Hello,

We are a small workshop that builds special vehicles to order, one or a few at a time, for parcel carriers and cities. Several of them now ask for a driverless electric parcel locker that drives to a booked stop at walking pace, where the customer enters a code and takes out a parcel. We expect to build 20 a year. Sheet metal and welding are our trade. We have no presses for large dies, and two fitters assemble each vehicle.

It carries 300 kg of parcels in at least 22 separately locked compartments. One must take a carton of 950 x 300 x 250 mm. All doors should lie between 550 and 1,900 mm above the ground.

It shares pavements and courtyards with people. It must pass a gate 950 mm wide and 2.1 m high, be no longer than 2.1 m, and turn round within 6 m. Laden, it needs 80 mm of ground clearance. Empty, it may weigh 400 kg. It drives at 6 km/h, and climbs and parks on a 10° ramp with its full load. If power fails or somebody presses stop, it must halt within 1 m on dry, level ground. A round lasts four hours and 8 km between charges.

The electrical system is 48 V with 2.6 kW of drive power, to suit our chargers (58 V, 20 A, with a pilot contact). Protection is IP44, as it works outdoors all year. Our customers' software expects a 360° lidar, 100 mm across, with a central 1/4-20 thread and two 6 mm dowels on a 38 mm circle. It needs a firm seat and a clear view ahead and to both sides.

If the battery is dead, staff must still be able to get every parcel out and push the vehicle away.

Please send us a design that we can build.

Regards

**Design reasoning**

**What 700 kg on a ramp asks for**

1. I size for the brief's limits: 400 kg empty plus 300 kg of parcels, so 700 kg. On 10° the slope pulls with 700 × 9.81 × sin 10° = 1,190 N. Rolling at 2% adds 135 N, so the tyres must push with 1,330 N. At 6 km/h that is 2.2 kW, or 2.4 kW before a reducer of 94%.

2. A stop from 1.67 m/s within 1 m needs at least 1.4 m/s², so about 1 kN, without any help from the battery.

**Parcels above, battery below, people on both sides**

3. The locker stands on a low chassis, 810 mm wide and 1,323 mm long. Compartments through the full width would be over 750 mm deep, beyond an arm's reach. I divide it lengthwise, off centre: 478 mm deep on the right for most parcels, 276 mm on the left for tall cartons.

4. Three columns of 17 units of 65 mm give 20 parcel doors on the right and five on the left. The 26th door carries the touchscreen and hides the lock boards. The tallest left compartment has an opening 345 mm wide and 1,054 mm high under its cord anchor.

5. Four wheels carry it. With three, and the mass midway between the axles, the tipping edge would lie half as far from the middle. That is too close for parcels up to 1.7 m high.

6. The front wheels steer. Skid steering would need no linkage, but scrubbing four tyres takes about 0.8 × 6,870 N × 0.9 m / 2 = 2,470 Nm. Two drives give 2 × 713 N × 0.365 m = 520 Nm.

**Pulling, stopping and not rearing**

7. Each rear wheel has its own 5 Nm servo motor and 35:1 planetary reducer: 5 × 35 × 0.94 = 164 Nm, against the 153 Nm needed. The reducer is rated at 230 Nm. One motor with a differential would lose its pull when one wheel stands on ice.

8. A spring-applied 5 Nm brake sits on each motor shaft and closes when power goes. Together they give 2 × 5 × 35 / 0.23 = 1,520 N, which holds the 1,190 N of the ramp. A key-locked sprung handle at the rear lifts both by Bowden cables for pushing, and closes them when it is let go. Hydraulic discs on all four wheels do the normal braking.

9. The rear column's middle lies behind the rear axle. With only that column full, I estimate that 1.7 kN at the tyres would lift the front wheels. Load pins at the four dampers therefore weigh both axles, and the drives limit their torque to suit. Should it rear all the same, two rollers on legs under the deck tubes' tails catch it at about 13°. On the ramp the middle of its mass is then, by estimate, still about over the rear axle, 365 mm ahead of the rollers. They hang 112 mm up. With the rear springs at their stops and the front ones at rest, the tail sinks by 35 × 1,265 / 900 = 49 mm, so at the ramp's foot 112 − 49 − 365 × sin 10° leaves about 0 mm free. The rollers can touch there, and then roll; how the laden vehicle passes has to be tested. Each deck tube's tail bears 235 × 3,470 / 232 = 3.5 kN before it yields, but each roller is rated at 2.5 kN. The blow as they land has to be worked out.

**Wheels that follow a kerb**

10. All four corners use the same milled 6061 upright and the same two 22 mm wishbones, so each of the two pieces needs only one jig. The parcels' middle lies 254 mm ahead of the rear axle, which takes 646/900 = 72% of them. Rear springs are 120 N/mm and front ones 68. Full load sinks the rear by about 18 mm, half of the 35 mm of bump travel.

11. A hardened rack of 24 mm moves 49 mm each way and turns the inner wheel by 30° and the outer by 26°. For an estimated 100 Nm at each kingpin it needs 1.9 kN in the middle and 2.1 kN at full lock, where the inner arm's lever shrinks. The worm-gear motor gives 47 Nm / 22.5 mm = 2.1 kN rated and twice that at its peak.

**A frame from saw and laser**

12. Two keel tubes and two deck tubes, all 40 × 40 × 2 in S235, are joined by 5 mm bulkheads that carry the wishbones. Sloping 2 mm webs stop the frame from folding fore and aft. Two braces tie the rearmost bulkhead to the next one, against the upper wishbones' thrust at a kerb.

13. The battery lies between the axles on a stainless tray and slides out through the right hatch. It holds 48 V × 50 Ah = 2.4 kWh. Electronics draw about 330 W, or 1.3 kWh in four hours. Driving 8 km takes some 0.4 kWh.

**Doors that open without power**

14. The locker is welded from 5052 sheet of 1.2 to 3 mm, with small 5 mm plates at the locks; steel of the same thickness would weigh almost three times as much. Each door is a folded tray closed by a liner to a box 20 mm deep. One 8 mm stainless rod hinges a whole column, so nothing shows outside to pry at.

15. Each parcel door has a 24 V slam latch with a release lever. A small child fits behind the eight parcel doors that are 256 mm high or more, and could be shut in. There a luminous handle, snapped onto the latch's lever through a slot in the lock channel, opens the door from inside without power. It stands 10 mm into the opening, which leaves 335 mm for the large carton. Whether a small child finds and lifts it has to be tested. Behind the screen door, which opens with a key, one handle frees all 25 by six wires.

**Sensors on metal, skins around them**

16. Covers are 3 mm ABS, vacuum-formed: one tool per shape, no large dies, and less handwork than laid-up glass fibre. They flex and shift with heat, so the lidars and the depth camera stand on frame or tray, and the covers only pass round them. The main lidar sits on a turned post with the two dowels. Beacon and antennas stand behind it, so another lidar watches astern.

**Cables and hoses**

- Looms run between the deck rails and pass the battery bay's walls through slit foam pads.
- Wheel cables and brake hoses have slack loops for travel and steering.
- All leads of the nose's cover meet in a junction box and leave by one plug.

**Making**

- Frame: tube sawn, sheet laser-cut and folded, all welded in a jig. Pivot bores are reamed in line after welding, then the frame is powder-coated with these bores masked.
- Locker, doors, trays and brackets: laser and press brake.
- Uprights, wishbones and rack housing: milled. Hubs, shafts and motor housings: turned.
- Rack and pinion: hobbed and hardened.
- Covers: vacuum-formed, routed, drilled and painted.
- Bought: wheels, tail rollers, dampers, calipers, bearings, reducers, motor parts, latches, battery, drives, sensors and lamps.

**Assembly and service**

1. Build uprights, hubs and drives on the bench.
2. Fit the steering unit, then each corner with its arms and damper.
3. Fit sensors, power tray, battery and the nose's equipment plate.
4. Weld and equip the locker, snap on the inside handles, hang its doors, close the roof and bolt it down with six M10 screws.
5. Fit the lidar's head, then nose, skirts, hatches, rear panel, bumper, tail rollers and wheels.

Changing one door means lifting the roof, undoing a nut under the floor and drawing its column's rod. The battery's four screws are undone from below, so the vehicle has to stand on a lift. I accept both for a clean outside and a shut bay.

**Check against the brief**

- Compartments: met, 25. Large carton: met, 335 × 1,054 mm and 276 mm deep.
- Door heights: met, 612 to 1,714 mm. The screen's middle is at 1,582 mm, which is poor for a seated user; whether it must come down is a question to you.
- Length: met, about 1,883 mm over bumper and rear lidar.
- Height: met, 1,826 mm over the antenna.
- Gate: met with straight wheels, 854 mm over the left tyres and the screen's frame. At full lock the tyres swing out to about 1.0 m, so the driving software must limit the steering in a gate.
- Turning within 6 m: met, about 5.2 m over the bumper.
- Clearance: not shown. With the load spread it is 110 mm empty and about 91 mm laden, but on unsquashed tyres. If their data give over 11 mm of squash, the springs need more preload.
- Mass: to be weighed. The specification says 300 kg, but the pieces add up to an estimated 345 kg; both are under 400.
- Speed and power: met, 70 rpm gives 6.1 km/h, with two motors of 1.3 kW.
- Ramp with 300 kg: met in drive and brake force with the load spread. Nose down, the braked rear tyres carry less; their grip has to be worked out from the axle loads. With only the rear column full it is to be tested, as the torque limits are reckoned for level ground. So is the ramp's foot, where the tail rollers can touch.
- Stop within 1 m: to be tested. 1,520 N on 700 kg gives 0.64 m, plus the brakes' closing time. In reverse, the reducers' losses add to the brakes: 1,520 / 0.94 = 1,620 N, only a twentieth under the estimated rearing limit. Should it rear there or on the ramp, the two tail rollers are meant to catch it.
- Four hours and 8 km: to be tested in winter, with the battery's heater on.
- IP44: to be tested.
- Among people: open. The sensors stop it without the safety relay, so a risk assessment must settle whether a safety-rated scanner is added.
- Two fitters, 20 a year: hours and a hoist for the locker are still to be planned.
- Lidar seat: met, 1/4-20 screw and two 6 mm dowels on 38 mm, above the cap. Charger: met, 58 V, 20 A with pilot.
- Access without power: to be tested, once the handle's pull on 25 latches is reckoned.
- Pushing without power: to be tested with two people. Rolling takes 137 N on the level, plus the unknown drag of reducers and motors. On a ramp the freed vehicle could run away with up to 1,190 N, so the rear handle lifts the brakes only while it is held. It sits 480 mm above the ground, so whoever holds it has to stoop. The worm gear keeps the front wheels where they happen to point, so the worm's free end has a hexagon socket behind a hole in the front bulkhead. A jointed hand crank, kept with the keys, turns it from under the bumper while the vehicle stands: 98 / 141 × 25 = 17 turns from lock to lock, with 400 W / 157 rad/s = 2.5 Nm. The handle's key is turned first, as it also keeps the steering motor off.

design.py (build123d, millimetres) builds the pieces and their assembly, and ends with product, the parts list, where each made piece names the folder of its shop programs. Its other words: bodies: what moves as one, the first standing still; joins: how the copies of a body hold; joints: a tree, each at 0 in the pose drawn; stops: copies that meet at the end of a range; loops: pins that close a linkage; couples: gears, screws, belts and cables; followers: pushed along until they touch; rolls: how it runs on the floor; springs: their two ends; cables: drawn only; order: each copy with the way it comes from, and how far; show: about six seconds of the product at work; along: threaded on before the wire is fixed; slings: cloth or cord fast to two bodies; bends: pressed aside as the other moves; carries: the load of its use; yearly: how many are made in a year; spec: the ratings, loads, sizes and flows of such a product; drives: what moves each axis; tools: tool points with their payload. Part 1 of 7:

FILE: design.py
"""A driverless parcel locker on four wheels. X points forward, Y left, Z up; the origin is on the ground under the rear axle."""

import math
from functools import cache

from build123d import *


# ---------------------------------------------------------------- main sizes
WHEELBASE = 900
AXLE_Z = 230
HALF_WIDTH = 405
BOX_REAR, BOX_FRONT, BOX_BOTTOM = -408, 915, 590
SEAM = 1  # round each formed cover
DECK_Z = 608
SIDES = (-1, 1)  # right, left
CLEAR = {3: 3.4, 4: 4.5, 5: 5.5, 6: 6.6, 8: 9, 10: 11, 12: 13}  # ISO 273 clearance holes
CLINCH_HOLE = {4: 5.4, 5: 6.4, 6: 8.7, 10: 14}
RIVET_NUT_HOLE = 9
GRIP = 0.08  # by which knurls, ribs and bushes are larger than their holes
GROMMETS = {"Small grommet": 34, "Grommet": 40}  # their holes
LEAD_IN, SUNK_HEAD, DOWEL = 0.5, {3: 6.72, 4: 8.96}, (6, 16)  # ISO 10642 heads, ISO 2338 pin
DOWEL_DEPTH, DOWEL_ROOM, DOWEL_POINT = 10, 12, 1.8
DOWEL_SLIP, DOWEL_SLOT = DOWEL[0] + 0.05, 8  # of two close fits in one face, the second is a slot of this length
ON_FLOOR = (Align.CENTER, Align.CENTER, Align.MIN)


# ---------------------------------------------------------------- sketches and features
def contour(corners, grow=0.0):
    """A face through corners (x, y) or (x, y, radius), counter-clockwise, moved outward by grow."""
    points, arcs = [Vector(*c[:2]) for c in corners], []
    for k, corner in enumerate(corners):
        before, after = (points[k] - points[k - 1]).normalized(), (points[(k + 1) % len(points)] - points[k]).normalized()
        turn = math.atan2(before.cross(after).Z, before.dot(after))
        out = Vector(before.Y + after.Y, -before.X - after.X).normalized()
        at = points[k] + out * grow / math.cos(turn / 2)
        radius = corner[2] + grow * math.copysign(1, turn) if len(corner) > 2 and corner[2] else 0
        reach = radius * abs(math.tan(turn / 2))
        arcs.append((at - before * reach, at - out * math.copysign(radius, turn) * (1 / math.cos(turn / 2) - 1), at + after * reach))
    edges = []
    for k, (start, middle, end) in enumerate(arcs):
        if (start - arcs[k - 1][2]).length > 1e-6:
            edges.append(Edge.make_line(arcs[k - 1][2], start))
        if (end - start).length > 1e-6:
            edges.append(Edge.make_three_point_arc(start, middle, end))
    return Face(Wire(edges))


def oblong(x0, y0, x1, y1, radius=0):
    return [(x0, y0, radius), (x1, y0, radius), (x1, y1, radius), (x0, y1, radius)]


def centred(width, height, radius=0):
    return oblong(-width / 2, -height / 2, width / 2, height / 2, radius)


def grid(width, height, x=0, y=0):
    return [(x + i * width / 2, y + j * height / 2) for i in SIDES for j in SIDES]


def ring(count, circle, start=0):
    return [(circle / 2 * math.cos(a), circle / 2 * math.sin(a)) for a in (math.radians(start + 360 * k / count) for k in range(count))]


def flipped(corners):
    """The same outline on the other side of its Y axis."""
    return [(-c[0], *c[1:]) for c in corners[::-1]]


def pad(corners, z0, z1, plane=Plane.XY, mode=Mode.ADD):
    """Extrudes an outline from z0 to z1 over the plane."""
    extrude(plane.offset(z0) * contour(corners), amount=z1 - z0, dir=plane.z_dir, mode=mode)


def pocket(corners, z0, z1, plane=Plane.XY):
    pad(corners, z0, z1, plane, Mode.SUBTRACT)


def pins(points, diameter, z0, z1, plane=Plane.XY, mode=Mode.ADD):
    with Locations(*[plane.location * Pos(x, y, min(z0, z1)) for x, y in points]):
        Cylinder(diameter / 2, abs(z1 - z0), align=ON_FLOOR, mode=mode)


def holes(points, diameter, z0, z1, plane=Plane.XY):
    pins(points, diameter, z0, z1, plane, Mode.SUBTRACT)


def turned(profile, plane=Plane.XY, mode=Mode.ADD):
    """Revolves a profile of (radius, z) about the plane's Z axis."""
    revolve(plane.location * Plane.XZ.location * contour(profile), Axis(plane.origin, plane.z_dir), mode=mode)


def lead_in(points, diameter, z, way=1, plane=Plane.XY, size=LEAD_IN):
    """Chamfers the mouths of holes in a face at z that looks toward way."""
    for x, y in points:
        turned([(0, z - way * size), (diameter / 2, z - way * size), (diameter / 2 + size, z), (0, z)], Plane(plane.location * Pos(x, y)), Mode.SUBTRACT)


def dowel_holes(points, z, way=1):
    """Reamed blind holes that end in the drill's point, in a face at z that looks toward way."""
    for x, y in points:
        turned([(0, z - way * (DOWEL_ROOM + DOWEL_POINT)), (DOWEL[0] / 2, z - way * DOWEL_ROOM), (DOWEL[0] / 2, z), (0, z)], Plane((x, y, 0)), Mode.SUBTRACT)


def dowel_slot(x, y):
    """The outline of a slot on the X or Y axis. It points at the origin, so that its dowel fixes only the turn."""
    half_x, half_y = (DOWEL_SLOT / 2, DOWEL_SLIP / 2) if abs(x) > abs(y) else (DOWEL_SLIP / 2, DOWEL_SLOT / 2)
    return oblong(x - half_x, y - half_y, x + half_x, y + half_y, DOWEL_SLIP / 2)


def emboss(plane, corners, rise, inset=0, bank=15, floor=0, root=1):
    """The body of a rib (rise over 0) or a recess in a formed skin, with its crest inside corners. Its banks slope by bank degrees, high ones twice as much between eased ends, and run on by root past the floor. inset gives the skin's inner face."""
    way, ease = math.copysign(1, rise), 1.5
    bands = [(bank, abs(rise) + root)] if abs(rise) < 6 or bank > 30 else [(bank, ease), (2 * bank, abs(rise) - 2 * ease), (bank, ease + 1), (2 * bank, root)]
    slopes, grow, depth, sections = [0, *[math.radians(slope) for slope, _ in bands]], 0, 0, []
    for before, after, (_, drop) in zip(slopes, [*slopes[1:], slopes[-1]], [*bands, (0, 0)]):
        mitre, lean = inset / math.cos((after - before) / 2), (after + before) / 2
        sections.append(plane.offset(floor + rise - way * depth - mitre * math.cos(lean)) * contour(corners, grow - way * mitre * math.sin(lean)).outer_wire())
        grow, depth = grow + drop / math.tan(after), depth + drop
    return Solid.make_loft(sections, ruled=True)


def drills(rows, reach, taper=0):
    """The cutters for rows of (plane, places, diameter), each reaching to both sides of its plane."""
    cutter = lambda r, start: Solid.make_cone(r - taper, r + taper, 2 * reach, start) if taper else Solid.make_cylinder(r, 2 * reach, start)
    return [cutter(d / 2, Plane(plane.location * Pos(x, y, -reach))) for plane, places, d in rows for x, y in places]


def facing(origin, normal, up=(0, 0, 1)):
    """A plane that looks along normal, with its Y axis as near up as it can be."""
    return Plane(origin, x_dir=Vector(up).cross(Vector(normal)).normalized(), z_dir=normal)


def flange(start, end, up, length, t, angle=90):
    """Folds a flange of sheet t, with an inner radius of t, from the line start to end on the sheet's inner face. The metal lies left of that line, seen from up; length is the straight part."""
    start, end, up = Vector(start), Vector(end), Vector(up)
    along = (end - start).normalized()
    section = Plane(start + up * t, x_dir=along.cross(up), z_dir=-along)
    at = lambda r, a, more=0: section.from_local_coords((r * math.sin(a) + more * math.cos(a), -r * math.cos(a) + more * math.sin(a)))
    a = math.radians(angle)
    edges = [Edge.make_three_point_arc(at(r, 0), at(r, a / 2), at(r, a)) for r in (t, 2 * t)]
    corners = [at(t, a), at(t, a, length), at(2 * t, a, length), at(2 * t, a)] if length else [at(t, a), at(2 * t, a)]
    edges += [Edge.make_line(p, q) for p, q in zip(corners, corners[1:])] + [Edge.make_line(at(t, 0), at(2 * t, 0))]
    extrude(Face(Wire(edges)), amount=(end - start).length, dir=along)


def other_hand(shape, about=Plane.XZ):
    with BuildPart() as part:
        add(shape)
        mirror(about=about, mode=Mode.REPLACE)
    return part.part


# ---------------------------------------------------------------- formed covers: nose
SKIN = 3
NOSE_BACK, NOSE_BOTTOM, NOSE_TOP, BROW_Z = BOX_FRONT + SEAM, 303, 1603, 1573
APRON_Z, TRAY_Z = NOSE_BOTTOM - SEAM, NOSE_TOP + SEAM
FLANK_SLOPE, FACE_SLOPE, GRILLE_SLOPE, GRILLE_SPREAD, BONNET_SLOPE, BROW_SLOPE = 0.19, 0.11, 0.088, 0.187, 0.31, 0.55
SHOULDER_X, SHOULDER_Z = 1115, 1036
GRILLE_X, GRILLE_Z, GRILLE_HALF = 1300, 980, 136
CHEEK_LEAD = 8
TOOL_BACK, TOOL_BOTTOM, TOOL_TOP = 900, 290, 1612  # the former's tool runs past the trimmed edges
ARCH_X, ARCH_Z, ARCH_R = (-17, 893), 248, 282
LIP_R, LIP_RISE = 290, 10
FLANK_RIBS = [(953, 950), (853, 950), (753, 950), (653, 950), (556, 1055)]  # height, and where each rises out of the flank
CHEEK_RIBS = [(648, 0.5, 126), (548, 0.52, 114), (450, 0.54, 88)]  # height, place across the cheek, length
RIB_WIDTH = 28
EYE = [(80, 1124, 6), (264, 1124, 55), (258, 1464, 8), (158, 1505, 150), (80, 1474, 8)]  # y, z, radius
EYE_SURROUND = [(60, 1088, 40), (290, 1088, 90), (283, 1486, 30), (160, 1545, 150), (60, 1508, 25)]
EYE_DEPTH = 3
GRILLE_POCKETS = [(818, 18), (756, 32), (692, 32), (625, 66), (562, 66), (500, 66)]  # height, inner edge
GRILLE_RISE, GRILLE_FIELD = 4, 1.5
GRILLE_LIDAR_Z, GRILLE_LIDAR_SIZE = 590, (84, 92)
DEPTH_CAMERA_Z, DEPTH_CAMERA_SIZE = 931, (76, 36)
PLATE_Z, PLATE_SIZE = 380, (282, 72)
CHEEK_PLATES, CHEEK_PLATE_SIZE, CHEEK_PLATE_SCREWS, CHEEK_PLATE_TILT = [(966, 0.29), (942, 0.74)], (92, 52), (78, 38), 13
SEAT_RISE, AMBER_RISE, SEALANT = 0.8, 2, 0.15
SENSOR_D, STOP_HOLE, STEM_HOLE, AMBER_HOLE, DISPLAY_HOLE = 18, 22.3, 10.5, 20, 20  # the stop button takes the IEC 60947 hole of 22.3
DISPLAY_X, DISPLAY_Z, DISPLAY_SCREWS = 1011, 1162, (84, 40)
FLANK_RECESS_TILT, RECESS_RIB_X, RECESS_RIB_Z = 1.7, 1005, {-1: (1212, 1508), 1: (1102, 1508)}  # on the right the rib ends over the display
HOLDER_SCREWS = [(side * 19, 0) for side in SIDES]  # beside each round sensor
BONNET_SCREW_X, BONNET_SCREWS, EDGE_SCREW = 1230, [(side * 98, 0) for side in SIDES], (931, 578)


def flank_y(x):
    return HALF_WIDTH - FLANK_SLOPE * (x - NOSE_BACK)


def face_x(z):
    return SHOULDER_X - FACE_SLOPE * (z - SHOULDER_Z)


def grille_x(z):
    return GRILLE_X + GRILLE_SLOPE * (GRILLE_Z - z)


def cheek_point(z, across):
    """The left cheek is ruled: across runs from 0 at the flank to 1 at the grille."""
    x = face_x(z) + CHEEK_LEAD
    rear, front = Vector(x, flank_y(x), z), Vector(grille_x(z), GRILLE_HALF + GRILLE_SPREAD * (GRILLE_Z - z), z)
    return rear + (front - rear) * across


def on_cheek(z, across, side):
    at = CHEEK.closest_points(cheek_point(z, across))[0]
    normal = CHEEK.normal_at(at) * math.copysign(1, CHEEK.normal_at(at).X)
    return facing((at.X, side * at.Y, at.Z), (normal.X, side * normal.Y, normal.Z))


def on_flank(x, z, side, tilt=0):
    turn = math.atan(FLANK_SLOPE) - math.radians(tilt)
    return facing((x, side * flank_y(x), z), (math.sin(turn), side * math.cos(turn), 0))


def on_face(z, y=0):
    return facing((face_x(z), y, z), (1, 0, FACE_SLOPE))


def on_grille(z, y=0):
    return facing((grille_x(z), y, z), (1, 0, GRILLE_SLOPE))


def on_bonnet(x):
    return facing((x, 0, SHOULDER_Z - BONNET_SLOPE * (x - SHOULDER_X)), (BONNET_SLOPE, 0, 1))


def flank_recess(side):
    """The floor of the tall recess, which runs out along the nose's corner so that the tool draws."""
    low, high = (Vector(x, side * flank_y(x), z) for x, z in ((face_x(z) - 26, z) for z in (DISPLAY_Z, DISPLAY_Z + 100)))
    normal = on_flank(NOSE_BACK, 0, side).z_dir.rotate(Axis((0, 0, 0), high - low), side * FLANK_RECESS_TILT)
    return facing(low, normal)


def handed(corners, side):
    return corners if side > 0 else flipped(corners)


def eye_outline(corners, side):
    return handed([(y, (z - SHOULDER_Z) * math.hypot(1, FACE_SLOPE), r) for y, z, r in corners], side)


def level_section(z, half):
    """A level section from its left half, listed from the front."""
    return Plane.XY.offset(z) * contour([*[(x, -y, r) for x, y, r in half[::-1]], *half])


def cab_section(z, inset, lean=0):
    x, thin = face_x(z) - inset - lean, inset * math.hypot(1, FLANK_SLOPE)
    return level_section(z, [(x, flank_y(x) - thin - lean, 25 - inset), (TOOL_BACK, flank_y(TOOL_BACK) - thin, 0)])


def snout_section(z, inset):
    thin, way = inset * math.hypot(1, FLANK_SLOPE), (cheek_point(z, 1) - cheek_point(z, 0)).normalized()
    start = cheek_point(z, 0) + Vector(way.Y, -way.X) * inset
    rear = start + way * (flank_y(start.X) - thin - start.Y) / (way.Y + FLANK_SLOPE * way.X)
    front = start + way * (grille_x(z) - inset - start.X) / way.X
    return level_section(z, [(front.X, front.Y, 25 - inset), (rear.X, rear.Y, 40 - inset), (TOOL_BACK, flank_y(TOOL_BACK) - thin, 0)])


def disc(radius, x=0, y=0):
    return oblong(x - radius, y - radius, x + radius, y + radius, radius)


def recess_rib(side, inset):
    """Runs up the middle of the tall recess, with banks flat enough to draw."""
    floor, (low, high) = flank_recess(side), RECESS_RIB_Z[side]
    x = floor.to_local_coords(Vector(RECESS_RIB_X, side * flank_y(RECESS_RIB_X), DISPLAY_Z)).X
    return emboss(floor, oblong(x - 3, low - DISPLAY_Z, x + 3, high - DISPLAY_Z, 2), 1.5, inset, bank=7, root=0.2)


SNOUT_SECTIONS = (TOOL_BOTTOM, SHOULDER_Z + 90)
CHEEK = Face.make_surface_from_curves(*[snout_section(z, 0).edges().sort_by_distance(cheek_point(z, 0.5))[0] for z in SNOUT_SECTIONS])
AMBERS = [on_cheek(369, 0.6, side) for side in SIDES]
LAMP_SEATS = [on_cheek(838, 0.3, side) for side in SIDES]
PLATE_SEATS = [Plane(on_cheek(z, across, side).location * Rot(0, 0, side * CHEEK_PLATE_TILT)) for side in SIDES for z, across in CHEEK_PLATES]
DISPLAY_SEAT = flank_recess(-1).shift_origin(flank_recess(-1).from_local_coords((DISPLAY_X - flank_recess(-1).origin.X, 0)))
STOP_SEAT, JUNCTION_SEAT = on_bonnet(1254), on_bonnet(BONNET_SCREW_X)
EDGE_SEATS = [on_flank(*EDGE_SCREW, side) for side in SIDES]
NOSE_ARCHES = [on_flank(ARCH_X[1], ARCH_Z, side) for side in SIDES]
NOSE_SENSORS = [*[on_flank(x, z, side) for side in SIDES for x, z in ((1026, 1017), (1094, 604))], *[on_cheek(598, 0.66, side) for side in SIDES], on_grille(500).offset(GRILLE_FIELD), on_face(1374)]


@cache
def nose_form(inset):
    """The nose's outer face as a solid or, with the skin's thickness as inset, its inner face, which is the former's tool."""
    with BuildPart() as snout:
        loft([snout_section(z, inset) for z in SNOUT_SECTIONS], ruled=True)
        split(bisect_by=on_bonnet(SHOULDER_X).offset(-inset), keep=Keep.BOTTOM)
        fillet([e for e in snout.faces().sort_by(Axis.Z)[-1].edges() if e.center().X > TOOL_BACK + 1], 14 - inset)
    ribs = [emboss(on_grille(652), centred(254, 412, 18), GRILLE_RISE, inset, root=0.5)]
    ribs += [emboss(seat, centred(92, 44, 10), AMBER_RISE, inset, root=1.5) for seat in AMBERS]
    ribs += [emboss(seat, centred(*CHEEK_PLATE_SIZE, 5), SEAT_RISE, inset) for seat in PLATE_SEATS]
    recesses = [emboss(on_grille(652), centred(220, 378, 6), GRILLE_FIELD - GRILLE_RISE, inset, floor=GRILLE_RISE, root=0.5)]
    for side in SIDES:
        ribs.append(emboss(on_flank(ARCH_X[1], ARCH_Z, side), disc(LIP_R), LIP_RISE, inset, root=12))
        for z, start in FLANK_RIBS:  # each rib rises out of the flank, so that the tool draws
            length = (face_x(z) - 32 - start) * math.hypot(1, FLANK_SLOPE)
            rib = [(-length, -RIB_WIDTH / 2, 6), (8, -RIB_WIDTH / 2, 2), (8, RIB_WIDTH / 2, 2), (2 - length, RIB_WIDTH / 2, 20)]
            ribs.append(emboss(on_flank(start, z, side, tilt=math.degrees(4 / length)), handed(rib, side), 4, inset, floor=-4, root=1))
        ribs += [emboss(on_cheek(z, across, side), centred(length, RIB_WIDTH, 12), 3.5, inset, root=1.5) for z, across, length in CHEEK_RIBS]
        recesses.append(emboss(flank_recess(side), handed([(-4, -76, 5), (126, -76, 5), (126, 362, 5), (42, 362, 5)], side), -5, inset, floor=5, root=0.5))
        recesses.append(emboss(on_face(SHOULDER_Z), eye_outline(EYE_SURROUND, side), -EYE_DEPTH, inset))
        recesses.append(emboss(on_grille(375, side * 206), centred(16, 44, 7), -5, inset, bank=25))
        recesses.append(emboss(on_grille(922, side * 86), centred(28, 48, 6), -2, inset))
        recesses += [emboss(on_grille(z), handed(oblong(inner, -7, 94, 7, 4), side), -3, inset, floor=GRILLE_FIELD, root=0.5) for z, inner in GRILLE_POCKETS]
    brow, ease = BROW_Z - inset * BROW_SLOPE / 2, 6
    cab = [(SHOULDER_Z - 76, 0), (brow - ease, 0), (brow + ease, BROW_SLOPE * ease), (TOOL_TOP, BROW_SLOPE * (TOOL_TOP - brow))]
    with BuildPart() as form:
        loft([cab_section(z, inset, lean) for z, lean in cab], ruled=True)
        add(snout.part)
        add(ribs, clean=False)
        pad(oblong(TOOL_BACK + 1, -500, 1500, 500), TOOL_BOTTOM + 1, TOOL_TOP + 1, mode=Mode.INTERSECT)
        add(recesses, clean=False, mode=Mode.SUBTRACT)
        add([recess_rib(side, inset) for side in SIDES], clean=False)
    return form.part


def nose_windows():
    """Plane and outline of each routed opening, all square to the face or the grille."""
    return [*[(on_face(SHOULDER_Z), eye_outline(EYE, side)) for side in SIDES], (on_grille(GRILLE_LIDAR_Z), centred(*GRILLE_LIDAR_SIZE, 5)), (on_grille(DEPTH_CAMERA_Z), centred(*DEPTH_CAMERA_SIZE, 5))]


def nose_holes():
    """Plane, places and diameter of each drilled hole."""
    return [*[(seat, [(0, 0)], SENSOR_D + 0.3) for seat in NOSE_SENSORS], *[(seat, [(0, 0)], AMBER_HOLE + 0.3) for seat in AMBERS], *[(seat, [(0, 0)], STEM_HOLE) for seat in LAMP_SEATS],
            *[(seat, grid(*CHEEK_PLATE_SCREWS), CLEAR[4]) for seat in PLATE_SEATS], *[(seat, [(0, 0)], 25) for seat in PLATE_SEATS], (STOP_SEAT, [(0, 0)], STOP_HOLE),
            (DISPLAY_SEAT, [(0, 0)], DISPLAY_HOLE + 0.3), (DISPLAY_SEAT, grid(*DISPLAY_SCREWS), CLEAR[4]), (JUNCTION_SEAT, BONNET_SCREWS, CLEAR[5])]


NOSE_SCREW_HOLES = [*[(seat, HOLDER_SCREWS, CLEAR[3]) for seat in NOSE_SENSORS], *[(seat, [(0, 0)], CLEAR[5]) for seat in EDGE_SEATS]]


def make_nose():
    outer, inner = nose_form(0), nose_form(SKIN)
    openings = [Solid.extrude(plane.offset(-12) * contour(corners), plane.z_dir * 24) for plane, corners in nose_windows()]
    with BuildPart() as nose:
        add(outer, clean=False)
        add(Solid.make_box(600, 1000, NOSE_TOP - NOSE_BOTTOM, Plane((NOSE_BACK, -500, NOSE_BOTTOM))), clean=False, mode=Mode.INTERSECT)
        add(inner, clean=False, mode=Mode.SUBTRACT)
        add([*openings, *drills([(seat, [(0, 0)], 2 * ARCH_R) for seat in NOSE_ARCHES], 30), *drills(nose_holes(), 10), *drills(NOSE_SCREW_HOLES, 10, 0.02)], clean=False, mode=Mode.SUBTRACT)
    return nose.part


# ---------------------------------------------------------------- formed covers: cap, skirts, hatches, rear panel
TRAY_T, CAP_TRAY_T = 2, 4
CAP_Z, LEDGE_Z, CAP_TOP, CAP_DRAFT = TRAY_Z + CAP_TRAY_T + SEAM, TRAY_Z + 40 + SKIN, 1705, 0.07
CAP_BACK = 870  # of the former's tool
CAP_LOWER = [(CAP_BACK, -416, 0), (1048, -370, 40), (1100, 0, 700), (1048, 370, 40), (CAP_BACK, 416, 0)]
CAP_UPPER = [(CAP_BACK + 10, -356, 0), (1016, -326, 45), (1052, 0, 1200), (1016, 326, 45), (CAP_BACK + 10, 356, 0)]
LIDAR_X, PEDESTAL_R = 1030, 49
POST_D, POST_HOLE, LIDAR_LEAD, PLUG_HOLE = 56, 58, (-37, 10), 14  # the lidar's post passes the cap without touching it
CAP_GLAND = (945, 1670)
CAP_SCREWS = [(x, side * y) for x, y in ((950, 368), (1040, 250)) for side in SIDES]
STEREO_SIZE, STEREO_FRONT = (175, 30, 33), 1096
SKIRT_BOTTOM, FOOT_TOP = 190, 212
HATCH_X, HATCH_HALF, HATCH_TOP, HATCH_GAP, HATCH_LAP = 437, 140, 533, 1, 28
HATCH_SCREWS = [(side * 124, z) for side in SIDES for z in (238, 478)]
BATTEN_X, BATTEN_Z, BATTEN_SECTION = 72, (295, 478), (20, 4)
BATTEN_SCREWS = [(side * BATTEN_X, z) for side in SIDES for z in BATTEN_Z]
GROOVE_HALF, GROOVE_DEPTH, GROOVE_TOP = 14, 3, 510
SKIRT_SENSORS = [(-324, 568), (434, 568)]
SKIRT_RIBS = [(596, 646, 508), (596, 612, 442), (228, 278, 508), (262, 278, 442), (-390, -312, 495), (-390, -350, 425)]
RIGHT_SIDE = facing((0, -HALF_WIDTH, 0), (0, -1, 0))
REAR_FACE = facing((BOX_REAR, 0, 0), (-1, 0, 0))
REAR_HALF, REAR_LIP = HALF_WIDTH - SKIN, 27
TAIL_LAMPS, REAR_LIDAR_Z, REAR_LIDAR_SCREWS = [(side * 310, 480) for side in SIDES], 360, (64, 84)
REAR_SWITCHES = {"Isolator": (95, 480), "Charge socket": (-95, 480)}
REAR_LIDAR_SIZE, RELEASE_Z, RELEASE_D, RELEASE_GRIP = (86, 108, 83), 480, 40, (106, 18)
CORNER_SCREWS = [(side * 362, 300) for side in SIDES]


def drafted(corners, z0, z1, base, inset):
    """One step of the cap: corners lie at the height base, and its walls lean in."""
    return [Plane.XY.offset(z) * contour(corners, -inset - CAP_DRAFT * (z - base)) for z in (z0, z1 - inset)]


@cache
def cap_form(inset):
    bottom, steps = CAP_Z - 12, []
    for corners, base, top, radius in ((CAP_LOWER, CAP_Z, LEDGE_Z, 6), (CAP_UPPER, LEDGE_Z, CAP_TOP, 16), (disc(PEDESTAL_R, LIDAR_X), CAP_TOP, CAP_TOP, 5)):
        with BuildPart() as step:
            loft(drafted(corners, bottom, top, base, inset), ruled=True)
            fillet([e for e in step.faces().sort_by(Axis.Z)[-1].edges() if e.center().X > BOX_FRONT], radius - inset)
        steps.append(step.part)
    with BuildPart() as form:
        add(steps)
        fillet([e for e in form.edges().filter_by_position(Axis.Z, LEDGE_Z - inset - 0.01, LEDGE_Z - inset + 0.01) if e.center().X > BOX_FRONT and min(wall.distance_to(e.center()) for wall in steps[1:]) < 0.01], 4 + inset)
    return form.part


def cap_gland_seat():
    """On the left wall of the cap's upper step."""
    (x, z), front, rear = CAP_GLAND, Vector(*CAP_UPPER[-2][:2]), Vector(*CAP_UPPER[-1][:2])
    out = (front - rear).normalized().rotate(Axis.Z, 90)
    foot = rear + (front - rear) * (x - rear.X) / (front.X - rear.X)
    return facing(foot - out * CAP_DRAFT * (z - LEDGE_Z) + Vector(0, 0, z), out + Vector(0, 0, CAP_DRAFT))


def cap_holes():
    top = Plane.XY.offset(CAP_TOP)
    return [(Plane.XY.offset(LEDGE_Z), CAP_SCREWS, CLEAR[4]), (top, [(LIDAR_X + LIDAR_LEAD[0], 0)], LIDAR_LEAD[1]), (top, BROW_SCREWS, PLUG_HOLE), (cap_gland_seat(), [(0, 0)], 12.3)]


STEREO_NOTCH = oblong(-STEREO_SIZE[0] / 2 - 1, CAP_Z - 20, STEREO_SIZE[0] / 2 + 1, CAP_Z + STEREO_SIZE[1], 15)


def make_cap():
    outer, inner = cap_form(0), cap_form(SKIN)
    with BuildPart() as cap:
        add(outer)
        pad(oblong(NOSE_BACK, -500, 1200, 500), CAP_Z, CAP_TOP + 1, mode=Mode.INTERSECT)
        add(inner, mode=Mode.SUBTRACT)
        pocket(STEREO_NOTCH, STEREO_FRONT - 25, STEREO_FRONT + 10, Plane.YZ)
        holes([(LIDAR_X, 0)], POST_HOLE, CAP_TOP - 5, CAP_TOP + 1)
        add(drills(cap_holes(), 5), mode=Mode.SUBTRACT)
    return cap.part


def arch(x, radius):
    return [(x - radius, 100), (x + radius, 100), (x + radius, ARCH_Z + radius, radius), (x - radius, ARCH_Z + radius, radius)]


def hatch_outline(less=0, x=0):
    return [(x - HATCH_HALF + less, 100), (x + HATCH_HALF - less, 100), (x + HATCH_HALF - less, HATCH_TOP - min(less, 11), 22), (x - HATCH_HALF + less, HATCH_TOP - min(less, 11), 22)]


def panel_form(plane, corners, inset, ribs, recesses):
    """A flat formed panel as a slab under its outer face, or under its inner one."""
    with BuildPart() as form:
        pad(corners, -14, -inset, plane)
        add(ribs)
        if recesses:
            add(recesses, mode=Mode.SUBTRACT)
    return form.part


def trimmed(form, plane, corners, openings, rows):
    """The skin between a form's outer and inner face, trimmed, routed and drilled."""
    outer, inner = form(0), form(SKIN)
    with BuildPart() as panel:
        add(outer)
        pad(corners, -13, 40, plane, Mode.INTERSECT)
        add(inner, mode=Mode.SUBTRACT)
        for opening in openings:
            pocket(opening, -20, 40, plane)
        add(drills(rows, 20), mode=Mode.SUBTRACT)
    return panel.part


@cache
def skirt_form(inset):
    ribs = [emboss(RIGHT_SIDE, arch(x, LIP_R), LIP_RISE, inset) for x in ARCH_X]
    ribs.append(emboss(RIGHT_SIDE, oblong(BOX_REAR - 20, 150, ARCH_X[0] - ARCH_R, FOOT_TOP - 10, 4), LIP_RISE, inset))
    ribs += [emboss(RIGHT_SIDE, oblong(x0, z - 12, x1, z + 12, 7), 3, inset) for x0, x1, z in SKIRT_RIBS]
    return panel_form(RIGHT_SIDE, oblong(BOX_REAR - 60, 60, ARCH_X[1] + 340, BOX_BOTTOM + 40), inset, ribs, [])


SKIRT_OPENINGS = [*[arch(x, ARCH_R) for x in ARCH_X], hatch_outline(HATCH_LAP, HATCH_X)]
SKIRT_HOLES = [(RIGHT_SIDE, SKIRT_SENSORS, SENSOR_D + 0.3), (RIGHT_SIDE, [(x + u, z + v) for x, z in SKIRT_SENSORS for u, v in HOLDER_SCREWS], CLEAR[3]),
               (RIGHT_SIDE, [(HATCH_X + x, z) for x, z in HATCH_SCREWS], CLEAR[6])]


@cache
def make_right_skirt():
    return trimmed(skirt_form, RIGHT_SIDE, oblong(BOX_REAR, SKIRT_BOTTOM, BOX_FRONT, BOX_BOTTOM - SEAM), SKIRT_OPENINGS, SKIRT_HOLES)


def make_left_skirt():
    return other_hand(make_right_skirt())


@cache
def hatch_form(inset):
    ribs = [emboss(Plane.XY, handed(oblong(32, z - 19, 104, z + 19, 6), side), 3, inset, bank=27) for side in SIDES for z in (265, 325, 385, 445)]
    ribs += [emboss(Plane.XY, handed(oblong(32, 150, HATCH_HALF + 20, FOOT_TOP - 4, 4), side), LIP_RISE - SKIN, inset, bank=45) for side in SIDES]
    groove = emboss(Plane.XY, oblong(-GROOVE_HALF, 130, GROOVE_HALF, GROOVE_TOP, 4), -GROOVE_DEPTH, inset, bank=45, root=0.3)
    return panel_form(Plane.XY, oblong(-HATCH_HALF - 50, 110, HATCH_HALF + 50, HATCH_TOP + 40), inset, ribs, [groove])


HATCH_HOLES = [(Plane.XY, HATCH_SCREWS, CLEAR[5]), (Plane.XY, BATTEN_SCREWS, CLEAR[4])]


def make_hatch():
    return trimmed(hatch_form, Plane.XY, [(x, max(z, SKIRT_BOTTOM), *r) for x, z, *r in hatch_outline(HATCH_GAP)], [], HATCH_HOLES)


@cache
def rear_form(inset):
    lip = emboss(REAR_FACE, oblong(12 - REAR_HALF, 150, REAR_HALF - 12, FOOT_TOP - 6, 12), REAR_LIP, inset, bank=73, root=4)
    ribs = [lip.fillet(6 - inset, lip.faces().sort_by(Axis.X)[0].edges())]
    ribs += [emboss(REAR_FACE, handed(oblong(150, z - 19, 260, z + 19, 10), side), 3.5, inset) for side in SIDES for z in (300, 400, 500)]
    return panel_form(REAR_FACE, oblong(-REAR_HALF - 40, 100, REAR_HALF + 40, BOX_BOTTOM + 40), inset, ribs, [])


REAR_HOLES = [(REAR_FACE, TAIL_LAMPS, AMBER_HOLE + 0.3), (REAR_FACE, CORNER_SCREWS, CLEAR[6]), (REAR_FACE, list(REAR_SWITCHES.values()), STOP_HOLE)]
REAR_OPENINGS = [[(x, y + REAR_LIDAR_Z, r) for x, y, r in centred(REAR_LIDAR_SIZE[0] + 4, REAR_LIDAR_SIZE[1] + 4, 12)], [(x, y + RELEASE_Z, r) for x, y, r in centred(RELEASE_GRIP[0] + 6, RELEASE_D + 6, RELEASE_D / 2 + 3)]]


def make_rear_panel():
    return trimmed(rear_form, REAR_FACE, oblong(SEAM - REAR_HALF, SKIRT_BOTTOM, REAR_HALF - SEAM, BOX_BOTTOM - SEAM), REAR_OPENINGS, REAR_HOLES)


# ---------------------------------------------------------------- made fittings of the covers
BRACKET_T, BRACKET_WIDTH, BRACKET_REACH = 2, 40, 40
PANE_T, PANE_LAP, GASKET_T, GASKET_SQUEEZED = 3, 12, 1, 0.7
LED_PANEL_SIZE, LED_PANEL_Y, LED_PANEL_Z, LED_PANEL_SCREWS = (192, 384, 15), 170, 1307, (130, 340)
BROW_BRACKET_Y, FOOT_BRACKET_Y, FLANK_BRACKET_Z = 275, 150, 1030
BUMPER_Z, BUMPER_SECTION, BUMPER_END = 277, (20, 45, 2), (1286, 378)
BUMPER_LEG, BUMPER_CORNER, BUMPER_BOW, BUMPER_MIDDLE = 30, (86, 60), (4, 600), 290  # bends as (angle, radius)
BUMPER_WING = (BUMPER_END[1] - BUMPER_MIDDLE / 2 - BUMPER_CORNER[1] * (1 - math.cos(math.radians(BUMPER_CORNER[0]))) - BUMPER_BOW[1] * math.sin(math.radians(BUMPER_BOW[0]))) / math.sin(math.radians(BUMPER_CORNER[0]))
BUMPER_BACK = BUMPER_END[0] + BUMPER_LEG + BUMPER_CORNER[1] * math.sin(math.radians(BUMPER_CORNER[0])) + BUMPER_WING * math.cos(math.radians(BUMPER_CORNER[0])) + BUMPER_BOW[1] * (1 - math.cos(math.radians(BUMPER_BOW[0]))) - BUMPER_SECTION[0] / 2
BUMPER_SCREW_Y = 124
STRAP_WIDTH, STRAP_T, STRAP_BOTTOM, STRAP_SCREW_Z = 26, 3, 112, 130
HATCH_SILL_T, HATCH_SILL_Z, HATCH_SILL_SCREWS = 2, (122, 230), [(side * 120, STRAP_SCREW_Z) for side in SIDES]
HATCH_FOAM, SILL_FOAM = 3, 4  # squeezed to the sill's thickness and to the skirt's
GUARD_SIZE, GUARD_Y, GUARD_Z, GUARD_SCREWS = (40, 74, 30), 380, 152, [(side * 10, 14) for side in SIDES]
DRAINS, DRAIN_D = [(0, side * 350) for side in SIDES], 12


def angle_bracket(angle, leg, hole, reach=BRACKET_REACH, width=BRACKET_WIDTH):
    """The screwed leg lies on z = 0 and runs toward -x; the bonded leg's outer face, carried on, meets z = 0 at x = 0."""
    t, half = BRACKET_T, width / 2
    root = -2 * t * math.tan(math.radians(angle / 2))
    with BuildPart() as bracket:
        pad([(-reach - 12, -half, 5), (root, -half), (root, half), (-reach - 12, half, 5)], 0, t)
        flange((root, -half, t), (root, half, t), (0, 0, 1), leg, t, angle)
        holes([(-reach, 0)], hole, 0, t)
    return bracket.part


def make_skirt_bracket():
    return angle_bracket(90, 20, CLEAR[6], width=30)


def make_brow_bracket():
    return angle_bracket(90 - math.degrees(math.atan(BROW_SLOPE + FACE_SLOPE)), 22, CLINCH_HOLE[6])


def make_foot_bracket():
    return angle_bracket(90 + math.degrees(math.atan(GRILLE_SLOPE)), 28, CLINCH_HOLE[6])


def make_flank_bracket():
    return angle_bracket(90 + math.degrees(math.atan(FLANK_SLOPE)), 55, 6)


def make_nose_lug():
    return angle_bracket(90 + math.degrees(math.atan(FLANK_SLOPE)), 48, CLINCH_HOLE[5], LUG_REACH, 20)


def make_hatch_batten():
    """Stiffens a hatch from inside"""
    (width, t), (low, high) = BATTEN_SECTION, BATTEN_Z
    with BuildPart() as batten:
        pad(oblong(-width / 2, low - 12, width / 2, high + 12, 4), 0, t)
        holes([(0, z) for z in BATTEN_Z], 4, 0, t)
    return batten.part


def make_eye_pane():
    with BuildPart() as pane:
        extrude(contour(eye_outline(EYE, 1), PANE_LAP), amount=PANE_T / 2, both=True)
    return pane.part


def make_cheek_plate():
    with BuildPart() as plate:
        pad(centred(*CHEEK_PLATE_SIZE, 5), 0, PANE_T)
        holes(grid(*CHEEK_PLATE_SCREWS), CLEAR[4], 0, PANE_T)
    return plate.part


def make_cheek_gasket():
    with BuildPart() as gasket:
        pad(centred(*CHEEK_PLATE_SIZE, 5), 0, GASKET_T)
        pocket(centred(64, 30, 5), 0, GASKET_T)
        holes(grid(*CHEEK_PLATE_SCREWS), CLEAR[4], 0, GASKET_T)
    return gasket.part


def make_number_plate():
    with BuildPart() as plate:
        pad(centred(*PLATE_SIZE, 6), 0, SHEET_T)
    return plate.part


def make_hatch_strap():
    with BuildPart() as strap:
        pad(oblong(-STRAP_WIDTH / 2, STRAP_BOTTOM, STRAP_WIDTH / 2, GROOVE_TOP - 1, 4), 0, STRAP_T)
        holes([(0, STRAP_SCREW_Z)], CLEAR[6], 0, STRAP_T)
    return strap.part


def sill_holes(t):
    holes([(0, STRAP_SCREW_Z)], CLEAR[6], 0, t)
    holes(HATCH_SILL_SCREWS, CLEAR[5], 0, t)


def make_hatch_sill():
    """Bonded behind the hatch's foot, with a notch for its groove; it shuts the battery's bay down to the tray."""
    (low, high), notch = HATCH_SILL_Z, GROOVE_HALF + GROOVE_DEPTH + 2
    with BuildPart() as sill:
        pad(oblong(-BAY_HALF, low, BAY_HALF, high, 3), 0, HATCH_SILL_T)
        pocket(oblong(-notch, SKIRT_BOTTOM - 0.3, notch, high), 0, HATCH_SILL_T)
        sill_holes(HATCH_SILL_T)
    return sill.part


def make_sill_gasket():
    """Runs along the tray's flange, and up the bay walls' flanges to the skirt"""
    inner = BAY_HALF - BAY_FLANGE
    with BuildPart() as gasket:
        pad(oblong(-BAY_HALF, HATCH_SILL_Z[0], BAY_HALF, SKIRT_BOTTOM), 0, SILL_FOAM)
        pocket(oblong(-inner, BAY_FLOOR, inner, HATCH_TOP, 3), 0, SILL_FOAM)
        sill_holes(SILL_FOAM)
    return gasket.part


def make_hatch_gasket():
    """Runs round the skirt's opening, from sill to sill"""
    with BuildPart() as gasket:
        pad([(x, max(z, HATCH_SILL_Z[1]), *r) for x, z, *r in hatch_outline(HATCH_HALF - BAY_HALF)], 0, HATCH_FOAM)
        pocket(hatch_outline(HATCH_LAP), 0, HATCH_FOAM)
        holes(HATCH_SCREWS, CLEAR[5], 0, HATCH_FOAM)
    return gasket.part


def bent_path(start, heading, toward, moves):
    """A flat centre line of straights (length) and bends (angle, radius), all to one side."""
    at, way, side, edges = Vector(start), Vector(heading), Vector(toward), []
    for move in moves:
        if isinstance(move, tuple):
            on = lambda a: at + way * move[1] * math.sin(a) + side * move[1] * (1 - math.cos(a))
            a = math.radians(move[0])
            edges.append(Edge.make_three_point_arc(at, on(a / 2), on(a)))
            at, way, side = on(a), way * math.cos(a) + side * math.sin(a), side * math.cos(a) - way * math.sin(a)
        else:
            edges.append(Edge.make_line(at, at + way * move))
            at += way * move
    return Wire(edges)


BUMPER_MOVES = [BUMPER_LEG, BUMPER_CORNER, BUMPER_WING, BUMPER_BOW, BUMPER_MIDDLE, BUMPER_BOW, BUMPER_WING, BUMPER_CORNER, BUMPER_LEG]
BUMPER_START = (BUMPER_END[0], -BUMPER_END[1], 0)


def make_bumper():
    depth, height, wall = BUMPER_SECTION
    path = bent_path(BUMPER_START, (1, 0, 0), (0, 1, 0), BUMPER_MOVES)
    with BuildPart() as bumper:
        with BuildSketch(Plane(BUMPER_START, x_dir=(0, 1, 0), z_dir=(1, 0, 0))):
            RectangleRounded(depth, height, 2 * wall)
            RectangleRounded(depth - 2 * wall, height - 2 * wall, wall, mode=Mode.SUBTRACT)
        sweep(path=path)
        holes([(side * BUMPER_SCREW_Y, 0) for side in SIDES], RIVET_NUT_HOLE, BUMPER_BACK - 1, BUMPER_BACK + wall + 1, Plane.YZ)
    return bumper.part


BACKING_D, BACKING_T, PAD_T, PAD_SQUEEZED = 70, 3, 2.5, 2.1


def make_lamp_backing():
    """Spreads a knock on the headlamp over the cheek, whose twist a rubber pad takes up."""
    with BuildPart() as plate:
        Cylinder(BACKING_D / 2, BACKING_T, align=ON_FLOOR)
        holes([(0, 0)], CLEAR[10], 0, BACKING_T)
    return plate.part


def make_bumper_plug():
    depth, height, wall = BUMPER_SECTION
    with BuildPart() as plug:
        pad(centred(depth, height, 2 * wall), 0, 3)
        extrude(contour(centred(depth - 2 * wall, height - 2 * wall, wall), GRIP / 2), amount=-12)
    return plug.part


# ---------------------------------------------------------------- welded frame
TUBE, TUBE_WALL = 40, 2
TUBE_SECTION = {"type": "box", "w": TUBE, "h": TUBE, "wall": TUBE_WALL, "r": 2 * TUBE_WALL}
KEEL_Y, KEEL_Z, KEEL_X = 33, 130, (-140, 1040)
RAIL_Y, RAIL_Z, RAIL_X = 200, DECK_Z - 1.5 * TUBE, (-385, 1150)
RAIL_BOTTOM = RAIL_Z - TUBE / 2
CROSS_X, CROSS_HALF, CROSS_Z = (-365, ARCH_X[0], 530, ARCH_X[1]), 385, DECK_Z - TUBE / 2
BOX_BOLTS = [(x, side * 285) for x in (CROSS_X[0], CROSS_X[1], CROSS_X[3]) for side in SIDES]
SKIRT_HANGERS, SKIRT_SCREW_Y, REAR_SCREW_Y = (CROSS_X[0], *CROSS_X[2:]), HALF_WIDTH - SKIN - BRACKET_REACH, 120
LUG_REACH = (EDGE_SCREW[0] - CROSS_X[3] - TUBE / 2) * math.hypot(1, FLANK_SLOPE) - SKIN * FLANK_SLOPE  # from the front cross member to the screw in the nose's edge
BULKHEAD_X, BULKHEAD_T = 128, 5
BRACE_Y, BRACE_Z, BRACE_HEIGHT = 88, 140, 30  # from the rear axle's middle, just over the upper pivots
PIVOT_Y, PIVOT_Z, PIVOT_D = 85, 100, 14
ARM_LENGTH, DAMPER_ARM = 210, 150
KINGPIN_Y = PIVOT_Y + ARM_LENGTH
DAMPER_TOP_Z, EYE_WIDTH, FORK_HALF = 275, 20, 10.5  # the tabs are welded against a spacer; the eye floats on the load pin, whose lock nut is only run up to the tab
LOAD_PIN, PIN_FLAG = (14, 45), (28, 3, 1)  # head, shank; the flag's width, thickness and play under the deck rail
HOUSING_SCREWS, GEARBOX_SCREWS = grid(80, 46), grid(70, 50, 0, 71)  # from the rack's axis
WORM_END, CRANK_HOLE = (26, 72), 16  # the worm's free end, from the rack's axis, and the way to it through the bulkhead
BAY_HALF, BAY_Y, BAY_FLOOR, BAY_T, BAY_FLANGE = 137, HALF_WIDTH - SKIN, KEEL_Z + TUBE / 2, 2, 25
DUCT_Z, DUCT_SLOT, DUCT_SEAL = RAIL_Z, (330, 30, 10), (350, 46, 10)  # the looms lie between the deck rails, over the bulkheads
RESISTOR_SIZE, RESISTOR_Z = (80, 240, 36), 310
BATTERY_SIZE, BATTERY_LEAD, BATTERY_SOCKET, BATTERY_KEY = (220, 560, 260), (52, -286), (150, 200), (40, 30, 12)  # the key's place, width and length
GUIDE_T, GUIDE_WIDTH, GUIDE_PLAY, GUIDE_MOUTH = 6, 16, 0.5, -385
BATTERY_SCREWS = grid(170, 500)
STRAP_Y, POWER_Z = 325, 428
LINER_R, LINER_T, LINER_Y = DECK_Z - TUBE - ARCH_Z, 1, (RAIL_Y + 24, BAY_Y - 3)
REAR_SWEEP = (math.degrees(math.asin((HATCH_X - BAY_HALF - ARCH_X[0]) / LINER_R)),) * 2  # behind and before the crown: to the bay wall, and as far aft
FRONT_SWEEP = (math.degrees(math.asin((ARCH_X[1] - HATCH_X - BAY_HALF) / LINER_R)), math.degrees(math.acos((APRON_Z - ARCH_Z) / (LINER_R - LINER_T))))  # from the bay wall to the apron
LINER_HOLE, LINER_NOTCH, LINER_TAPER = 24, (20, 346), 0.21  # for the head of the locker's screw, the skirt's bracket and the nose's flank
STAY_Y, STAY_T = 330, 3
SPINE, SPINE_SECTION, SPINE_TOP = on_grille(GRILLE_LIDAR_Z).offset(-30), (138, 40, 2), 950  # its flanges stand over the bumper arms
GRILLE_LIDAR_BODY, GRILLE_LIDAR_SCREWS, DEPTH_CAMERA_SCREWS = (76, 84), (96, 60), [(side * 22, 0) for side in SIDES]
CARRIER, CARRIER_SECTION, CARRIER_FOOT = REAR_FACE.offset(-5), (120, 43, 3), 296
APRON_T, APRON_BACK, APRON_LIP = 2, 1182, 8
ARM_Y, ARM_Z, ARM_X = 85, APRON_Z - APRON_T - TUBE / 2, (WHEELBASE + BULKHEAD_X + BULKHEAD_T, BUMPER_BACK - BULKHEAD_T)
FOOT_SCREWS = [(grille_x(APRON_Z) - SKIN * math.hypot(1, GRILLE_SLOPE) - BRACKET_REACH, side * FOOT_BRACKET_Y) for side in SIDES]
PUMP_AT, PUMP_SCREWS, SPEAKER_AT, SPEAKER_SCREWS = (1245, 0), (60, 90), (1255, 176), (74, 74)
HOOP_D, HOOP_WALL, HOOP_R, HOOP_DEPTH = 25, 2, 75, 42
HOOP = on_face(SHOULDER_Z).offset(-HOOP_DEPTH)  # the hoop leans with the face
HOOP_FOOT, HOOP_TOP = ((z - HOOP.origin.Z) * math.hypot(1, FACE_SLOPE) for z in (DECK_Z - TUBE + HOOP_D / 2 * FACE_SLOPE / math.hypot(1, FACE_SLOPE), TRAY_Z - HOOP_D / 2))
HOOP_MOVES = [HOOP_TOP - HOOP_FOOT - HOOP_R, (90, HOOP_R), 2 * (RAIL_Y - HOOP_R), (90, HOOP_R), HOOP_TOP - HOOP_FOOT - HOOP_R]
HOOP_SCREWS = [(side * RAIL_Y, y) for side in SIDES for y in (-350, -155, 40, 478)]
HOOP_TOP_SCREWS = [(HOOP.from_local_coords((0, HOOP_TOP)).X, side * 50) for side in SIDES]
RACK_X, RACK_D, RACK_HALF, RACK_THREAD = 88, 24, 114, (22, 27)  # thread, drill
TIE_INNER_Y, TIE_OUTER_X, TIE_OUTER_Y, TIE_Z, LUG_HALF = 130, 106.5, 324, 25, 8
WEB_T, WEB_Y, WEB_WINDOW = 2, (KEEL_Y + 8, RAIL_Y - 10), (90, 190, 40)
WEB_X = [(BULKHEAD_X + BULKHEAD_T, HATCH_X - BAY_HALF), (HATCH_X + BAY_HALF, WHEELBASE - BULKHEAD_X - BULKHEAD_T)]
WEB_LEAN = math.atan2(WEB_Y[1] - WEB_Y[0], RAIL_BOTTOM - BAY_FLOOR)
WEB_HEIGHT = (RAIL_BOTTOM - BAY_FLOOR - WEB_T * math.sin(WEB_LEAN)) / math.cos(WEB_LEAN)


def square_tube(length):
    """Along x from 0."""
    with BuildPart() as tube:
        pad(centred(TUBE, TUBE, 2 * TUBE_WALL), 0, length, Plane.YZ)
        pocket(centred(TUBE - 2 * TUBE_WALL, TUBE - 2 * TUBE_WALL, TUBE_WALL), 0, length, Plane.YZ)
    return tube.part


def make_keel_rail():
    return square_tube(KEEL_X[1] - KEEL_X[0])


def make_deck_rail():
    return square_tube(RAIL_X[1] - RAIL_X[0])

def make_bumper_arm():
    return square_tube(ARM_X[1] - ARM_X[0])


TAIL_ROLLER, TAIL_ROLLER_Z = (50, 32), 137  # at the foot of a 10 degree ramp it just meets the ground when the rear springs are at their stops
TAIL_AXLE = RAIL_BOTTOM - TAIL_ROLLER_Z  # from the leg's top


def make_tail_leg():
    """Hangs under a deck rail's tail. Below, its fore and aft walls are cut away, and the other two hold the anti-tip roller."""
    tube, half = square_tube(TAIL_AXLE + 15), TAIL_ROLLER[1] / 2 + 1
    with BuildPart() as leg:
        add(tube)
        pocket(oblong(TAIL_AXLE - TAIL_ROLLER[0] / 2 - 5, -half, TAIL_AXLE + 16, half), -TUBE, TUBE)
        holes([(TAIL_AXLE, 0)], CLEAR[8], -TUBE, TUBE, Plane.XZ)
    return leg.part


def make_tail_roller():
    """It turns on a sleeve that is clamped in the leg, and is drawn in one with it."""
    (d, width), half = TAIL_ROLLER, TUBE / 2 - TUBE_WALL
    return round_part([(4.1, -half), (7, -half), (7, -width / 2), (d / 2, -width / 2), (d / 2, width / 2), (7, width / 2), (7, half), (4.1, half)])


SLEEVE_D, SLEEVE_WALL = 18, 3
CROSS_BOLT_HOLES = [(CROSS_HALF + side * BOX_BOLTS[1][1], 0) for side in SIDES]
CROSS_NUT_HOLES = [(CROSS_HALF + side * y, 0) for side in SIDES for y in (SKIRT_SCREW_Y, REAR_SCREW_Y)]


def make_cross_member():
    tube = square_tube(2 * CROSS_HALF)
    with BuildPart() as member:
        add(tube)
        holes(CROSS_BOLT_HOLES, SLEEVE_D + 0.1, -TUBE, TUBE)
        holes(CROSS_NUT_HOLES, RIVET_NUT_HOLE, -TUBE, 0)
    return member.part


def make_crush_sleeve():
    with BuildPart() as tube:
        turned(oblong(SLEEVE_D / 2 - SLEEVE_WALL, 0, SLEEVE_D / 2, TUBE))
    return tube.part


PIVOT_HOLES, PIVOT_PLAY = grid(2 * PIVOT_Y, 2 * PIVOT_Z), 0.05  # H7 bores, e8 shafts
KEEPER_SIZE, KEEPER_BITE, KEEPER_SCREWS = (40, 20, 5), 3, [(side * 11, -12) for side in SIDES]  # DIN 15058 axle holder; its screws count from its working edge
KEEPER_EDGE = PIVOT_D / 2 - KEEPER_BITE  # from the shaft's axis
SLOT_FLOOR = KEEPER_EDGE - 0.2
KEEPER_HOLES = [(y + u, z + math.copysign(KEEPER_EDGE - v, -z)) for y, z in PIVOT_HOLES for u, v in KEEPER_SCREWS]


def make_bulkhead():
    """Its origin lies on the axle's line."""
    keel, top, foot, head = TUBE / 2 + 0.2, RAIL_BOTTOM - AXLE_Z, KEEL_Z - TUBE / 2 - AXLE_Z, KEEL_Z + TUBE / 2 - AXLE_Z
    half = [(KEEL_Y - keel, foot), (KEEL_Y - keel, head, 3), (KEEL_Y + keel, head, 3), (KEEL_Y + keel, foot), (105, foot, 18), (105, 140, 40), (RAIL_Y + 22, 250, 20), (RAIL_Y + 22, top)]
    with BuildPart() as plate:
        pad([*half, *flipped(half)], 0, BULKHEAD_T)
        pocket([(-62, 135, 20), (62, 135, 20), (170, 268, 14), (-170, 268, 14)], 0, BULKHEAD_T)
        holes(PIVOT_HOLES, PIVOT_D, 0, BULKHEAD_T)
        holes(KEEPER_HOLES, 6, 0, BULKHEAD_T)
        holes([(y, z + TIE_Z) for y, z in HOUSING_SCREWS], CLEAR[8], 0, BULKHEAD_T)
        holes([(y, z + TIE_Z) for y, z in GEARBOX_SCREWS], CLEAR[6], 0, BULKHEAD_T)
        holes([(WORM_END[0], WORM_END[1] + TIE_Z)], CRANK_HOLE, 0, BULKHEAD_T)  # for the steering's hand crank
        holes([(side * RAIL_Y, DAMPER_TOP_Z) for side in SIDES], 20, 0, BULKHEAD_T)  # for the key of the damper's pin
    return plate.part


def make_bulkhead_brace():
    """Ties the rearmost bulkhead to the next one, which the webs stiffen, against the upper wishbone's thrust"""
    with BuildPart() as brace:
        pad(centred(2 * BULKHEAD_X, BRACE_HEIGHT), -BULKHEAD_T / 2, BULKHEAD_T / 2)
    return brace.part


def make_damper_tab():
    top = RAIL_BOTTOM - AXLE_Z - DAMPER_TOP_Z
    with BuildPart() as tab:
        pad([(-14, -14, 14), (14, -14, 14), (14, top), (-14, top)], 0, BULKHEAD_T)
        holes([(0, 0)], 8.4, 0, BULKHEAD_T)
    return tab.part


def web(x0, x1):
    """Braces keel to deck, so that the frame can't fold fore and aft. The rear motors' cables pass the window."""
    with BuildPart() as plate:
        pad(centred(x1 - x0, WEB_HEIGHT), 0, WEB_T)
        pocket(centred(*WEB_WINDOW), 0, WEB_T)
    return plate.part


def make_rear_web():
    return web(*WEB_X[0])


def make_front_web():
    return web(*WEB_X[1])


def make_bumper_hanger():
    """Hangs a bumper arm from the end of a deck rail."""
    foot, half = ARM_Y + TUBE / 2, TUBE / 2
    with BuildPart() as plate:
        pad([(foot, ARM_Z - half), (foot + 14, ARM_Z - half, 5), (RAIL_Y + half, RAIL_Z - half, 20), (RAIL_Y + half, RAIL_Z + half, 4), (RAIL_Y - half, RAIL_Z + half, 4), (RAIL_Y - half, RAIL_Z - half, 20), (foot, ARM_Z + half)], 0, BULKHEAD_T)
    return plate.part


TOE_LUG_Y = 60


def make_toe_lug():
    with BuildPart() as lug:
        pad([(-20, -20, 18), (BULKHEAD_X - RACK_X, -35), (BULKHEAD_X - RACK_X, 35), (-20, 20, 18)], -BULKHEAD_T / 2, BULKHEAD_T / 2)
        holes([(0, 0)], RACK_D + 0.1, -BULKHEAD_T, BULKHEAD_T)
    return lug.part


def tie_rod_threads():
    """In both ends of a bar along y."""
    for end in SIDES:
        holes([(0, 0)], 12, end * RACK_HALF, end * (RACK_HALF - RACK_THREAD[0]), Plane.XZ)
        holes([(0, 0)], 10.2, end * RACK_HALF, end * (RACK_HALF - RACK_THREAD[1]), Plane.XZ)


def make_toe_bar():
    """Stands at the rear where the rack does at the front."""
    with BuildPart() as bar:
        pins([(0, 0)], RACK_D, -RACK_HALF, RACK_HALF, Plane.XZ)
        tie_rod_threads()
    return bar.part


def make_bay_wall():
    """The web lies on z = 0, with y up, and shuts the bay up to the locker's floor; its flanges carry skirt and hatch. Its seam with the tray is welded tight."""
    t, reach, low, ear = BAY_T, BAY_Y - 2 * BAY_T, BAY_FLOOR + BAY_T, BAY_Y - 0.5
    half = [(reach, BAY_FLOOR), (reach, RAIL_BOTTOM), (reach - t, RAIL_BOTTOM), (reach - t, RAIL_BOTTOM + t), (ear, RAIL_BOTTOM + t), (ear, DECK_Z, 3)]
    with BuildPart() as wall:
        pad([*half, *flipped(half)], 0, t)
        flange((reach, low, t), (reach, RAIL_BOTTOM, t), (0, 0, 1), BAY_FLANGE - 2 * t, t)
        flange((-reach, RAIL_BOTTOM, t), (-reach, low, t), (0, 0, 1), BAY_FLANGE - 2 * t, t)
        for side in SIDES:
            pocket(centred(TUBE + 0.4, TUBE + 0.4, 2 * TUBE_WALL), 0, t, Plane((side * RAIL_Y, RAIL_Z, 0)))
        pocket(centred(*DUCT_SLOT), 0, t, Plane((0, DUCT_Z, 0)))
        holes([(-x, z) for x, z in unit_screws(RESISTOR_SIZE, 0, RESISTOR_Z)], CLEAR[5], 0, t)
        holes([(side * GUARD_Y + y, GUARD_Z + z) for side in SIDES for y, z in GUARD_SCREWS], CLEAR[5], 0, t)
        holes([(z, BAY_HALF - x) for x, z in HATCH_SCREWS if x > 0], CLINCH_HOLE[5], -BAY_Y, BAY_Y, Plane.YZ)
    return wall.part


def paired(name, y, d):
    return {f"right {name}": (-y, d), f"left {name}": (y, d)}


# Place and diameter of each cable that passes a bay wall
THROUGH_LANES = {"lidar": (0, 5), **paired("tail", 88, 4), **paired("load", 112, 4), "release": (-120, 4), **paired("hose", 128, 6)}
REAR_LANES = {**THROUGH_LANES, **paired("encoder", 20, 6), **paired("sensors", 100, 4), **paired("motor", 152, 13), "rear resistor": (36, 7), "charge": (54, 9), "isolator in": (-54, 10), "isolator out": (-70, 10)}
FRONT_LANES = {**THROUGH_LANES, **paired("skirt", 100, 4), "24 V": (-16, 6), "12 V": (20, 6), "pump": (44, 6), "steering encoder": (58, 5), "steering motor": (72, 8), "drives": (146, 5), "safe stop": (158, 6),
               "front resistor": (-36, 7), "contactor": (-70, 4)}


def duct_seal(lanes):
    """A foam pad over a bay wall's slot, slit from one end so that it closes round the laid cables."""
    width, height, t = DUCT_SEAL
    with BuildPart() as seal:
        pad(centred(width, height, 6), 0, t)
        pocket(oblong(min(y for y, _ in lanes.values()), -0.25, width, 0.25), 0, t)
        for y, d in lanes.values():
            holes([(y, 0)], d, 0, t)
    return seal.part


def make_rear_duct_seal():
    return duct_seal(REAR_LANES)


def make_front_duct_seal():
    return duct_seal(FRONT_LANES)


def make_battery_guide():
    """Its guiding edge lies on x = 0, and opens toward the right hatch."""
    with BuildPart() as guide:
        pad([(8, GUIDE_MOUTH), (GUIDE_WIDTH, GUIDE_MOUTH), (GUIDE_WIDTH, BATTERY_SIZE[1] / 2), (0, BATTERY_SIZE[1] / 2), (0, GUIDE_MOUTH + 30, 20)], -GUIDE_T / 2, GUIDE_T / 2)
    return guide.part


def make_battery_stop():
    """The pack meets it over its four screws; its key keeps out a pack that is turned round."""
    (x, width, length), half = BATTERY_KEY, BATTERY_SIZE[0] / 2 + GUIDE_PLAY + GUIDE_WIDTH
    with BuildPart() as stop:
        pad([(-half, 0), (x - width / 2, 0), (x - width / 2, -length, 4), (x + width / 2, -length, 4), (x + width / 2, 0), (half, 0), (half, GUIDE_WIDTH, 3), (-half, GUIDE_WIDTH, 3)], 0, GUIDE_T)
    return stop.part
